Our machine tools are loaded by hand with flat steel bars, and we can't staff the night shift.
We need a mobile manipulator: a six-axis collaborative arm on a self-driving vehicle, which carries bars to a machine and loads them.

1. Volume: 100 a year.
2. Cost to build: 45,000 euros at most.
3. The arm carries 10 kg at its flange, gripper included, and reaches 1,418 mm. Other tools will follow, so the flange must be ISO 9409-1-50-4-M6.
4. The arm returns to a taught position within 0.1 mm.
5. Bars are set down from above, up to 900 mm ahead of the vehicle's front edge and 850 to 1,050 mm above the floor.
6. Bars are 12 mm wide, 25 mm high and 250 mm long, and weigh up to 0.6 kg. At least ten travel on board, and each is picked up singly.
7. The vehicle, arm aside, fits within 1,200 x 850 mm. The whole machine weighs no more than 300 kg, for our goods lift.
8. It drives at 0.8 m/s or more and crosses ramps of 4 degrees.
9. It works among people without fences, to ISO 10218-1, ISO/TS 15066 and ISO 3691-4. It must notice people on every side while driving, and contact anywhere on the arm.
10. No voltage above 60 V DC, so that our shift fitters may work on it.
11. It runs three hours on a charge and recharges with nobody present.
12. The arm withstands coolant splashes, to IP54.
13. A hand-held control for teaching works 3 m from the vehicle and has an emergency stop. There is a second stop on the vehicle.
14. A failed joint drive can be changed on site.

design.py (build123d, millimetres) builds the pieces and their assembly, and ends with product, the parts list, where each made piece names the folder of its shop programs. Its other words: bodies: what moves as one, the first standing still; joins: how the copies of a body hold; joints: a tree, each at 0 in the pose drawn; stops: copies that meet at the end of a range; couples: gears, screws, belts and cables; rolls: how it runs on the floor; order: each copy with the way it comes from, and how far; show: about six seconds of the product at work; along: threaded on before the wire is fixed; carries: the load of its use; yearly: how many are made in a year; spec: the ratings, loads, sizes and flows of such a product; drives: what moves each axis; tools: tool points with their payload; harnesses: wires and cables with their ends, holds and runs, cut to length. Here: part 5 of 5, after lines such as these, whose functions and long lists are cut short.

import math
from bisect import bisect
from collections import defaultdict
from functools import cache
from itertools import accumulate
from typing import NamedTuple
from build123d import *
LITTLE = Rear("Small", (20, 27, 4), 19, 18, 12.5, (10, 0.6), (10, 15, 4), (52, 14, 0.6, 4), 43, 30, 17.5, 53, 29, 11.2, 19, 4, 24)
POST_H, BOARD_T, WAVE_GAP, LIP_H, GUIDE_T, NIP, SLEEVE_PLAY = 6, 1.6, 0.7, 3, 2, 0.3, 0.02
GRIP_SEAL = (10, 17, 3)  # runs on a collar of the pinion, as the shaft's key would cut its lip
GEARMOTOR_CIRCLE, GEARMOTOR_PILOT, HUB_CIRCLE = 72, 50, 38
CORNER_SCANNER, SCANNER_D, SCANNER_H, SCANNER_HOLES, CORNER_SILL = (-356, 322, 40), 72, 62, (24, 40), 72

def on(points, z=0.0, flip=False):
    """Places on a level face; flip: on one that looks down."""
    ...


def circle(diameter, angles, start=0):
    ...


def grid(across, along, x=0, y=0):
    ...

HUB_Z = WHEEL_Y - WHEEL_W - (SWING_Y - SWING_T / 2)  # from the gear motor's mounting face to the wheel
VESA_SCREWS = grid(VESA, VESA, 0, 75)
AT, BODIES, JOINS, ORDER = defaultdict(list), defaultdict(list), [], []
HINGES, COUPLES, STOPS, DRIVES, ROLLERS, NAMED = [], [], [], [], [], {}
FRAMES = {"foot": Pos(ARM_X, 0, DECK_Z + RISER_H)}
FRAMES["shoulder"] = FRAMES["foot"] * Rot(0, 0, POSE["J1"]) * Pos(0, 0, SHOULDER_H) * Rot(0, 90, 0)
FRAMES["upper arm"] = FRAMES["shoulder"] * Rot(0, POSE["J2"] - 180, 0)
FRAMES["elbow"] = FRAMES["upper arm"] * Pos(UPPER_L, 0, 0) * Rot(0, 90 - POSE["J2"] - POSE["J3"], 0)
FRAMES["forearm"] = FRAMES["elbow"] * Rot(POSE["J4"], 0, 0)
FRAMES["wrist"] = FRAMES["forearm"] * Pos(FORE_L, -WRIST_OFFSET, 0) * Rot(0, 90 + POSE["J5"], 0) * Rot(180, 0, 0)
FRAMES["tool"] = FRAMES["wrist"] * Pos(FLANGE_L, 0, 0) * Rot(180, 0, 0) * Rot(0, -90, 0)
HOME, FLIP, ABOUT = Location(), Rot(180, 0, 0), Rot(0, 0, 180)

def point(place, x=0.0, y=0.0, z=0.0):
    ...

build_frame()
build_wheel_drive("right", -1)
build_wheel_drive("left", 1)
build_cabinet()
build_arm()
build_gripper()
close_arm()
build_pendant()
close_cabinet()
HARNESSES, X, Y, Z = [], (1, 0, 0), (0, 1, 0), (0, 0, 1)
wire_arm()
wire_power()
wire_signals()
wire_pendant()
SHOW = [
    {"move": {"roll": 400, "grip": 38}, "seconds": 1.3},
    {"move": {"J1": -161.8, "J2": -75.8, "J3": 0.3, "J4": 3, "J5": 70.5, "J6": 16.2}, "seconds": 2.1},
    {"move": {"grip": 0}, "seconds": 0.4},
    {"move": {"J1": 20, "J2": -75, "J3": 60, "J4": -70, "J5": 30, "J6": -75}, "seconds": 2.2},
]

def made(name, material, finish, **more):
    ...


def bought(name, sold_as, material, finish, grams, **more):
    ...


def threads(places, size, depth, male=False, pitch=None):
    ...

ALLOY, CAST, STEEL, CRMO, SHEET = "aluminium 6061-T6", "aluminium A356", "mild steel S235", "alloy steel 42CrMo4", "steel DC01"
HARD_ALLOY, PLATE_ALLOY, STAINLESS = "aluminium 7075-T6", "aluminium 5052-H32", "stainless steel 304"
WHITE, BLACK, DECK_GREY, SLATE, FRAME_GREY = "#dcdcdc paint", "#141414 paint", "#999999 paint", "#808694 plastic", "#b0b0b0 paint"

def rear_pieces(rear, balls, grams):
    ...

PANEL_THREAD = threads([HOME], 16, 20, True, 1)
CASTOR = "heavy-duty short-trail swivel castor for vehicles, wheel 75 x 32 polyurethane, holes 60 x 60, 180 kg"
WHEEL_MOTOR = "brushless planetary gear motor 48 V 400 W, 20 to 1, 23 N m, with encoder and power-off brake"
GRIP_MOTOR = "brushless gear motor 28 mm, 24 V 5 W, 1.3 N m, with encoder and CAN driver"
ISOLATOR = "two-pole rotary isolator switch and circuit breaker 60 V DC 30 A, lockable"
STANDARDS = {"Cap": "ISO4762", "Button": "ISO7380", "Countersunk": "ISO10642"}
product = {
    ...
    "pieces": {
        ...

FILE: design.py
        **rear_pieces(LITTLE, "thin section bearing 20 x 27 x 4, radial, sealed, 1 kN", (2, 4, 140, 16, 14, 10, 0.7, 1.2, 0.6)),
        **made("Chassis", STEEL, FRAME_GREY),
        **made("Post", STEEL, FRAME_GREY),
        **made("Side rail", STEEL, FRAME_GREY),
        **made("Cross rail", STEEL, FRAME_GREY),
        **made("Sill", STEEL, FRAME_GREY),
        **made("Lug", STEEL, FRAME_GREY),
        **made("Bumper stay", STEEL, FRAME_GREY),
        **made("Bumper bar", STEEL, FRAME_GREY),
        **made("Scanner bracket", STEEL, FRAME_GREY),
        **made("Castor spacer", ALLOY, "aluminium"),
        **bought("Castor plate", CASTOR, "zinc steel", "zinc steel", 290),
        **bought("Castor fork", CASTOR, "zinc steel", "zinc steel", 330),
        **bought("Castor wheel", CASTOR, "rubber", "grey", 190),
        **made("Swing arm", STEEL, FRAME_GREY),
        **made("Pivot tube", STEEL, FRAME_GREY),
        **made("Castor pad", STEEL, FRAME_GREY),
        **bought("Pivot bush", "flanged sintered bush 16 x 20 x 16", "sintered bronze", "bronze", 14),
        "Pivot pin": {"bought": "ISO2338 16x90"},
        **made("Pivot block", ALLOY, "aluminium"),
        **bought("Gear motor", WHEEL_MOTOR, "aluminium", "dark grey paint", 3500, threads=threads(on(circle(GEARMOTOR_CIRCLE, 4, 45)), 6, 15)),
        **bought("Gear motor output", WHEEL_MOTOR, "steel", "bright steel", 340, threads=threads(on(circle(HUB_CIRCLE, 4), HUB_Z), 6, 13)),
        **made("Wheel hub", ALLOY, "#777d8b paint"),
        **bought("Tyre", "soft cast polyurethane tyre for bonding, 75 Shore A, 170 x 35, bore 156, two grooves 3 x 3", "rubber", "#8f7445 rubber", 175),
        "Cap magnet": {"bought": "MAGNET 6x3"},
        **made("Wheel cap", SHEET, "#777d8b paint"),
        **bought("Laser scanner", "safety laser scanner, 270 degrees, 24 V 4 W, two outputs and Ethernet, with leads", "aluminium", "#303236 paint", 670, threads=threads(on(grid(*SCANNER_HOLES)), 5, 10)),
        **made("Front skirt", "ABS", SLATE),
        **made("Bumper trim", "rubber EPDM", "#35363b rubber"),
        **made("Skirt infill", "ABS", "#b4b4b4 plastic"),
        **made("Corner infill", "ABS", "#b4b4b4 plastic"),
        **made("Rear skirt", "ABS", SLATE),
        **made("Lamp plate", "ABS", "black plastic"),
        "Nut M5": {"bought": "ISO4032 M5"},
        **bought("Red lamp", "red LED signal lamp 16 mm, 24 V 0.4 W", "PC", "#b01818 plastic", 9, threads=PANEL_THREAD),
        **bought("Yellow lamp", "yellow LED signal lamp 16 mm, 24 V 0.4 W", "PC", "#b0a428 plastic", 9, threads=PANEL_THREAD),
        **bought("Green lamp", "green LED signal lamp 16 mm, 24 V 0.4 W", "PC", "#1e9a22 plastic", 9, threads=PANEL_THREAD),
        **bought("Ring nut", "knurled ring nut M16x1, finger tight", "PA6", "black plastic", 1, threads=threads([Pos(0, 0, 4)], 16, 4, False, 1)),
        **bought("Charge contacts", "charging contact block with two copper plates and a pilot, 60 V 20 A", "PA6", "black plastic", 700),
        **bought("Battery", "lithium iron phosphate battery 48 V 50 Ah with protection board, fuse and thermistor", "steel", "#24303c paint", 27000),
        **bought("Arm controller", "robot controller for six joint drivers, with fused outputs, brake chopper and two stop channels, 48 V DC, 400 W mean", "steel", "dark grey paint", 20000),
        **made("Shelf", STEEL, "zinc steel"),
        **made("Tie rail", STEEL, "zinc steel"),
        **bought("Wheel driver", "servo driver 48 V 25 A, CAN, with brake output and safe torque off", "aluminium", "black paint", 380),
        **bought("Main breaker", ISOLATOR, "PA6", "#e0b814 plastic", 330),
        **bought("Breaker knob", ISOLATOR, "PA6", "#c81818 plastic", 20),
        **bought("Contactor", "DC contactor 60 V 50 A, coil 24 V 2 W", "PA6", "black plastic", 240),
        **bought("Fuse block", "fuse block 58 V, fuses 15, 10, 10 and 5 A", "PA6", "#802020 plastic", 260),
        **bought("Safety controller", "safety controller 24 V 5 W, two-channel inputs and outputs", "PC", "#e0b814 plastic", 420),
        **bought("Computer", "fanless navigation computer 24 V 30 W with inertial unit, CAN and wireless", "aluminium", "dark grey paint", 1000),
        **bought("Converter", "DC converter 48 V to 24 V, limited to 3.5 A", "aluminium", "aluminium", 450),
        **bought("Fan", "fan 60 x 25 with finger guard, 24 V 2 W", "PBT-GF30", "black plastic", 60),
        **bought("Chassis grommet", "rubber grommet 26 x 32 x 8", "rubber", "black rubber", 5),
        **made("Arm plate", STEEL, "zinc steel"),
        **made("Deck bearer", ALLOY, "aluminium"),
        **made("Deck", PLATE_ALLOY, DECK_GREY),
        "Tray pin": {"bought": "ISO2338 6x16"},
        **made("Tray", ALLOY, "#585f74 paint"),
        **made("Riser", ALLOY, DECK_GREY),
        **made("Foot", CAST, BLACK),
        **bought("Arm socket", "M23 flange socket, 12 pins, 160 V 8 A", "brass", "nickel", 70),
        **bought("Board spacer", f"spacer sleeve 3.2 x 5 x {POST_H}", "brass", "nickel", 0.6),
        **made("Shoulder", CAST, WHITE),
        **made("Foot ring", "PA12", "#9598ac paint"),
        **made("Upper arm", CAST, WHITE),
        **made("Elbow", CAST, WHITE),
        **made("Forearm ring", "PA12", "#263c75 paint"),
        **made("Forearm", CAST, WHITE),
        **made("Wrist", CAST, WHITE),
        **made("Tool flange", "steel C45", "nickel"),
        **made("Wrist ring", ALLOY, BLACK),
        **bought("Flange seal", "shaft seal 63 x 69 x 4, NBR", "rubber NBR", "black rubber", 3),
        **made("Tool adapter", ALLOY, "#33332f paint"),
        **made("Tool bar", ALLOY, "#92979b paint"),
        **made("Gripper lid", ALLOY, BLACK),
        **bought("Tool grommet", "slit rubber grommet 2 x 9 x 8", "rubber", "black rubber", 1),
        **made("Gripper body", ALLOY, "#83888c anodised"),
        **bought("Gripper seal", "shaft seal {} x {} x {}, NBR".format(*GRIP_SEAL), "rubber NBR", "black rubber", 0.5),
        **bought("Gripper motor", GRIP_MOTOR, "steel", "bright steel", 85),
        **bought("Gripper motor shaft", GRIP_MOTOR, "steel", "bright steel", 5),
        **bought("Camera", "marker-reading camera 24 V 2 W, CAN, M16 stud", "aluminium", "#262626 paint", 45, threads=threads([HOME], 16, 8, True, 1)),
        **bought("Tool terminal", "feed-through terminal block for tool supply and CAN, with its 120 ohm terminator, 3 x 4 ways inside, 6 outside", "PA6", "#265528 plastic", 14),
        **made("Pinion", CRMO, "steel"),
        **made("Rack", CRMO, "steel"),
        **made("Guide plate", ALLOY, "#141414 anodised"),
        **made("Finger guard", "PA12", "#92979b paint"),
        **made("Finger", ALLOY, "aluminium"),
        **made("Shoulder gasket", "foam", "#707070 rubber"),
        **made("Shoulder cap", "PA12", WHITE),
        **made("Light guide", "acrylic", "#cfe8d8 plastic"),
        **bought("Light strip", "LED status strip 24 V 1 W with CAN receiver", "PC", "white plastic", 4),
        **made("Hub gasket", "foam", "#707070 rubber"),
        **made("Hub cap", "PA12", WHITE),
        **made("Head gasket", "foam", "#707070 rubber"),
        **made("Head cap", "PA12", WHITE),
        **made("Elbow gasket", "foam", "#707070 rubber"),
        **made("Elbow cap", "PA12", WHITE),
        **made("Forearm gasket", "foam", "#707070 rubber"),
        **made("Forearm cap", "PA12", WHITE),
        **made("Wrist gasket", "foam", "#707070 rubber"),
        **made("Wrist cap", "PA12", WHITE),
        **made("Pole foot", ALLOY, WHITE),
        **made("Pole", ALLOY, WHITE),
        **made("Lead clip", "PA12", "white plastic"),
        **made("Cradle hook", ALLOY, "#b8bcbe paint"),
        **bought("Deck grommet", "rubber grommet 10 x 14 x 10", "rubber", "black rubber", 2),
        **bought("Cable reel", "spring cable reel with ratchet and 12 slip rings, 5 m of pendant cable", "steel", "dark grey paint", 1600),
        **made("Pendant shoe", ALLOY, "#707070 paint"),
        **made("Cradle plate", ALLOY, "#707070 paint"),
        **bought("Tablet", "rugged 11 inch tablet, 24 V 10 W, VESA 100", "PC", "#a0a0a0 plastic", 750, threads=threads(on(VESA_SCREWS), 4, 7.5)),
        **made("Pendant housing", "PA12", "#303030 plastic"),
        **bought("Cable gland", "cable gland M12x1.5 for 3.5 to 7 mm", "PA6", "#444444 plastic", 5, threads=threads([HOME], 12, 8, True, 1.5)),
        **bought("Gland nut", "lock nut M12x1.5 for a cable gland", "PA6", "#444444 plastic", 1, threads=threads([Pos(0, 0, 4)], 12, 4, False, 1.5)),
        **bought("Hole plug", "push-in rubber plug for a 26 mm hole", "rubber", "#303030 rubber", 2),
        **bought("Stop button", "emergency stop switch 16 mm, two break contacts, 24 V 1 A, with a socket", "PC", "#c81818 plastic", 25, threads=PANEL_THREAD),
        **made("Pendant grip", "PA12", "#1c1c1c plastic"),
        **bought("Enabling switch", "three-position enabling switch, two channels, 24 V", "PC", "#909294 plastic", 25),
        **made("Hand strap", "rubber EPDM", "#909090 rubber"),
        **made("Drum wall", SHEET, "#a4a4a4 paint"),
        **made("Drum top", SHEET, "#a4a4a4 paint"),
        **made("End panel", SHEET, "#bcbcbc paint"),
        **made("Panel rib", STEEL, "#bcbcbc paint"),
        "Clinch nut": {"bought": "CLINCH M6"},
        **made("Right panel", SHEET, "#8c8c8c paint"),
        **bought("Reset button", "push button switch 16 mm, 24 V 1 A, with a socket", "PC", "#808a98 plastic", 12, threads=PANEL_THREAD),
        **made("Left panel", SHEET, "#8c8c8c paint"),
        **made("Handle spacer", ALLOY, BLACK),
        **made("Handle", "aluminium 6061-T4", "#303030 paint"),
        **{name: {"bought": f"{STANDARDS[name.split()[0]]} {name.split()[2]}", "finish": "blackened steel"} for name in AT if " screw M" in name},
        **{name: {"bought": name.replace("Dowel", "ISO2338")} for name in AT if name.startswith("Dowel")},
    },
    "bodies": BODIES,
    "joins": JOINS,
    "joints": HINGES,
    "stops": STOPS,
    "couples": COUPLES,
    "drives": DRIVES,
    "tools": [{"on": "Tool flange-1", "at": point(FRAMES["tool"]), "payload_kg": 10}],  # the gripper's 1.6 kg count toward it; the gripper itself holds 0.7 kg
    "rolls": {"along": [1, 0, 0], "wheels": ROLLERS},
    "harnesses": HARNESSES,
    "order": ORDER,
    "show": SHOW,
    "carries": [{"on": ["Tray-1"], "newtons": 200}],
    "spec": {"grams": 250000, "volts": 48, "mates": [["Tool flange-1", "PCD 50"], ["Cradle plate-1", "VESA 100"]]},
}
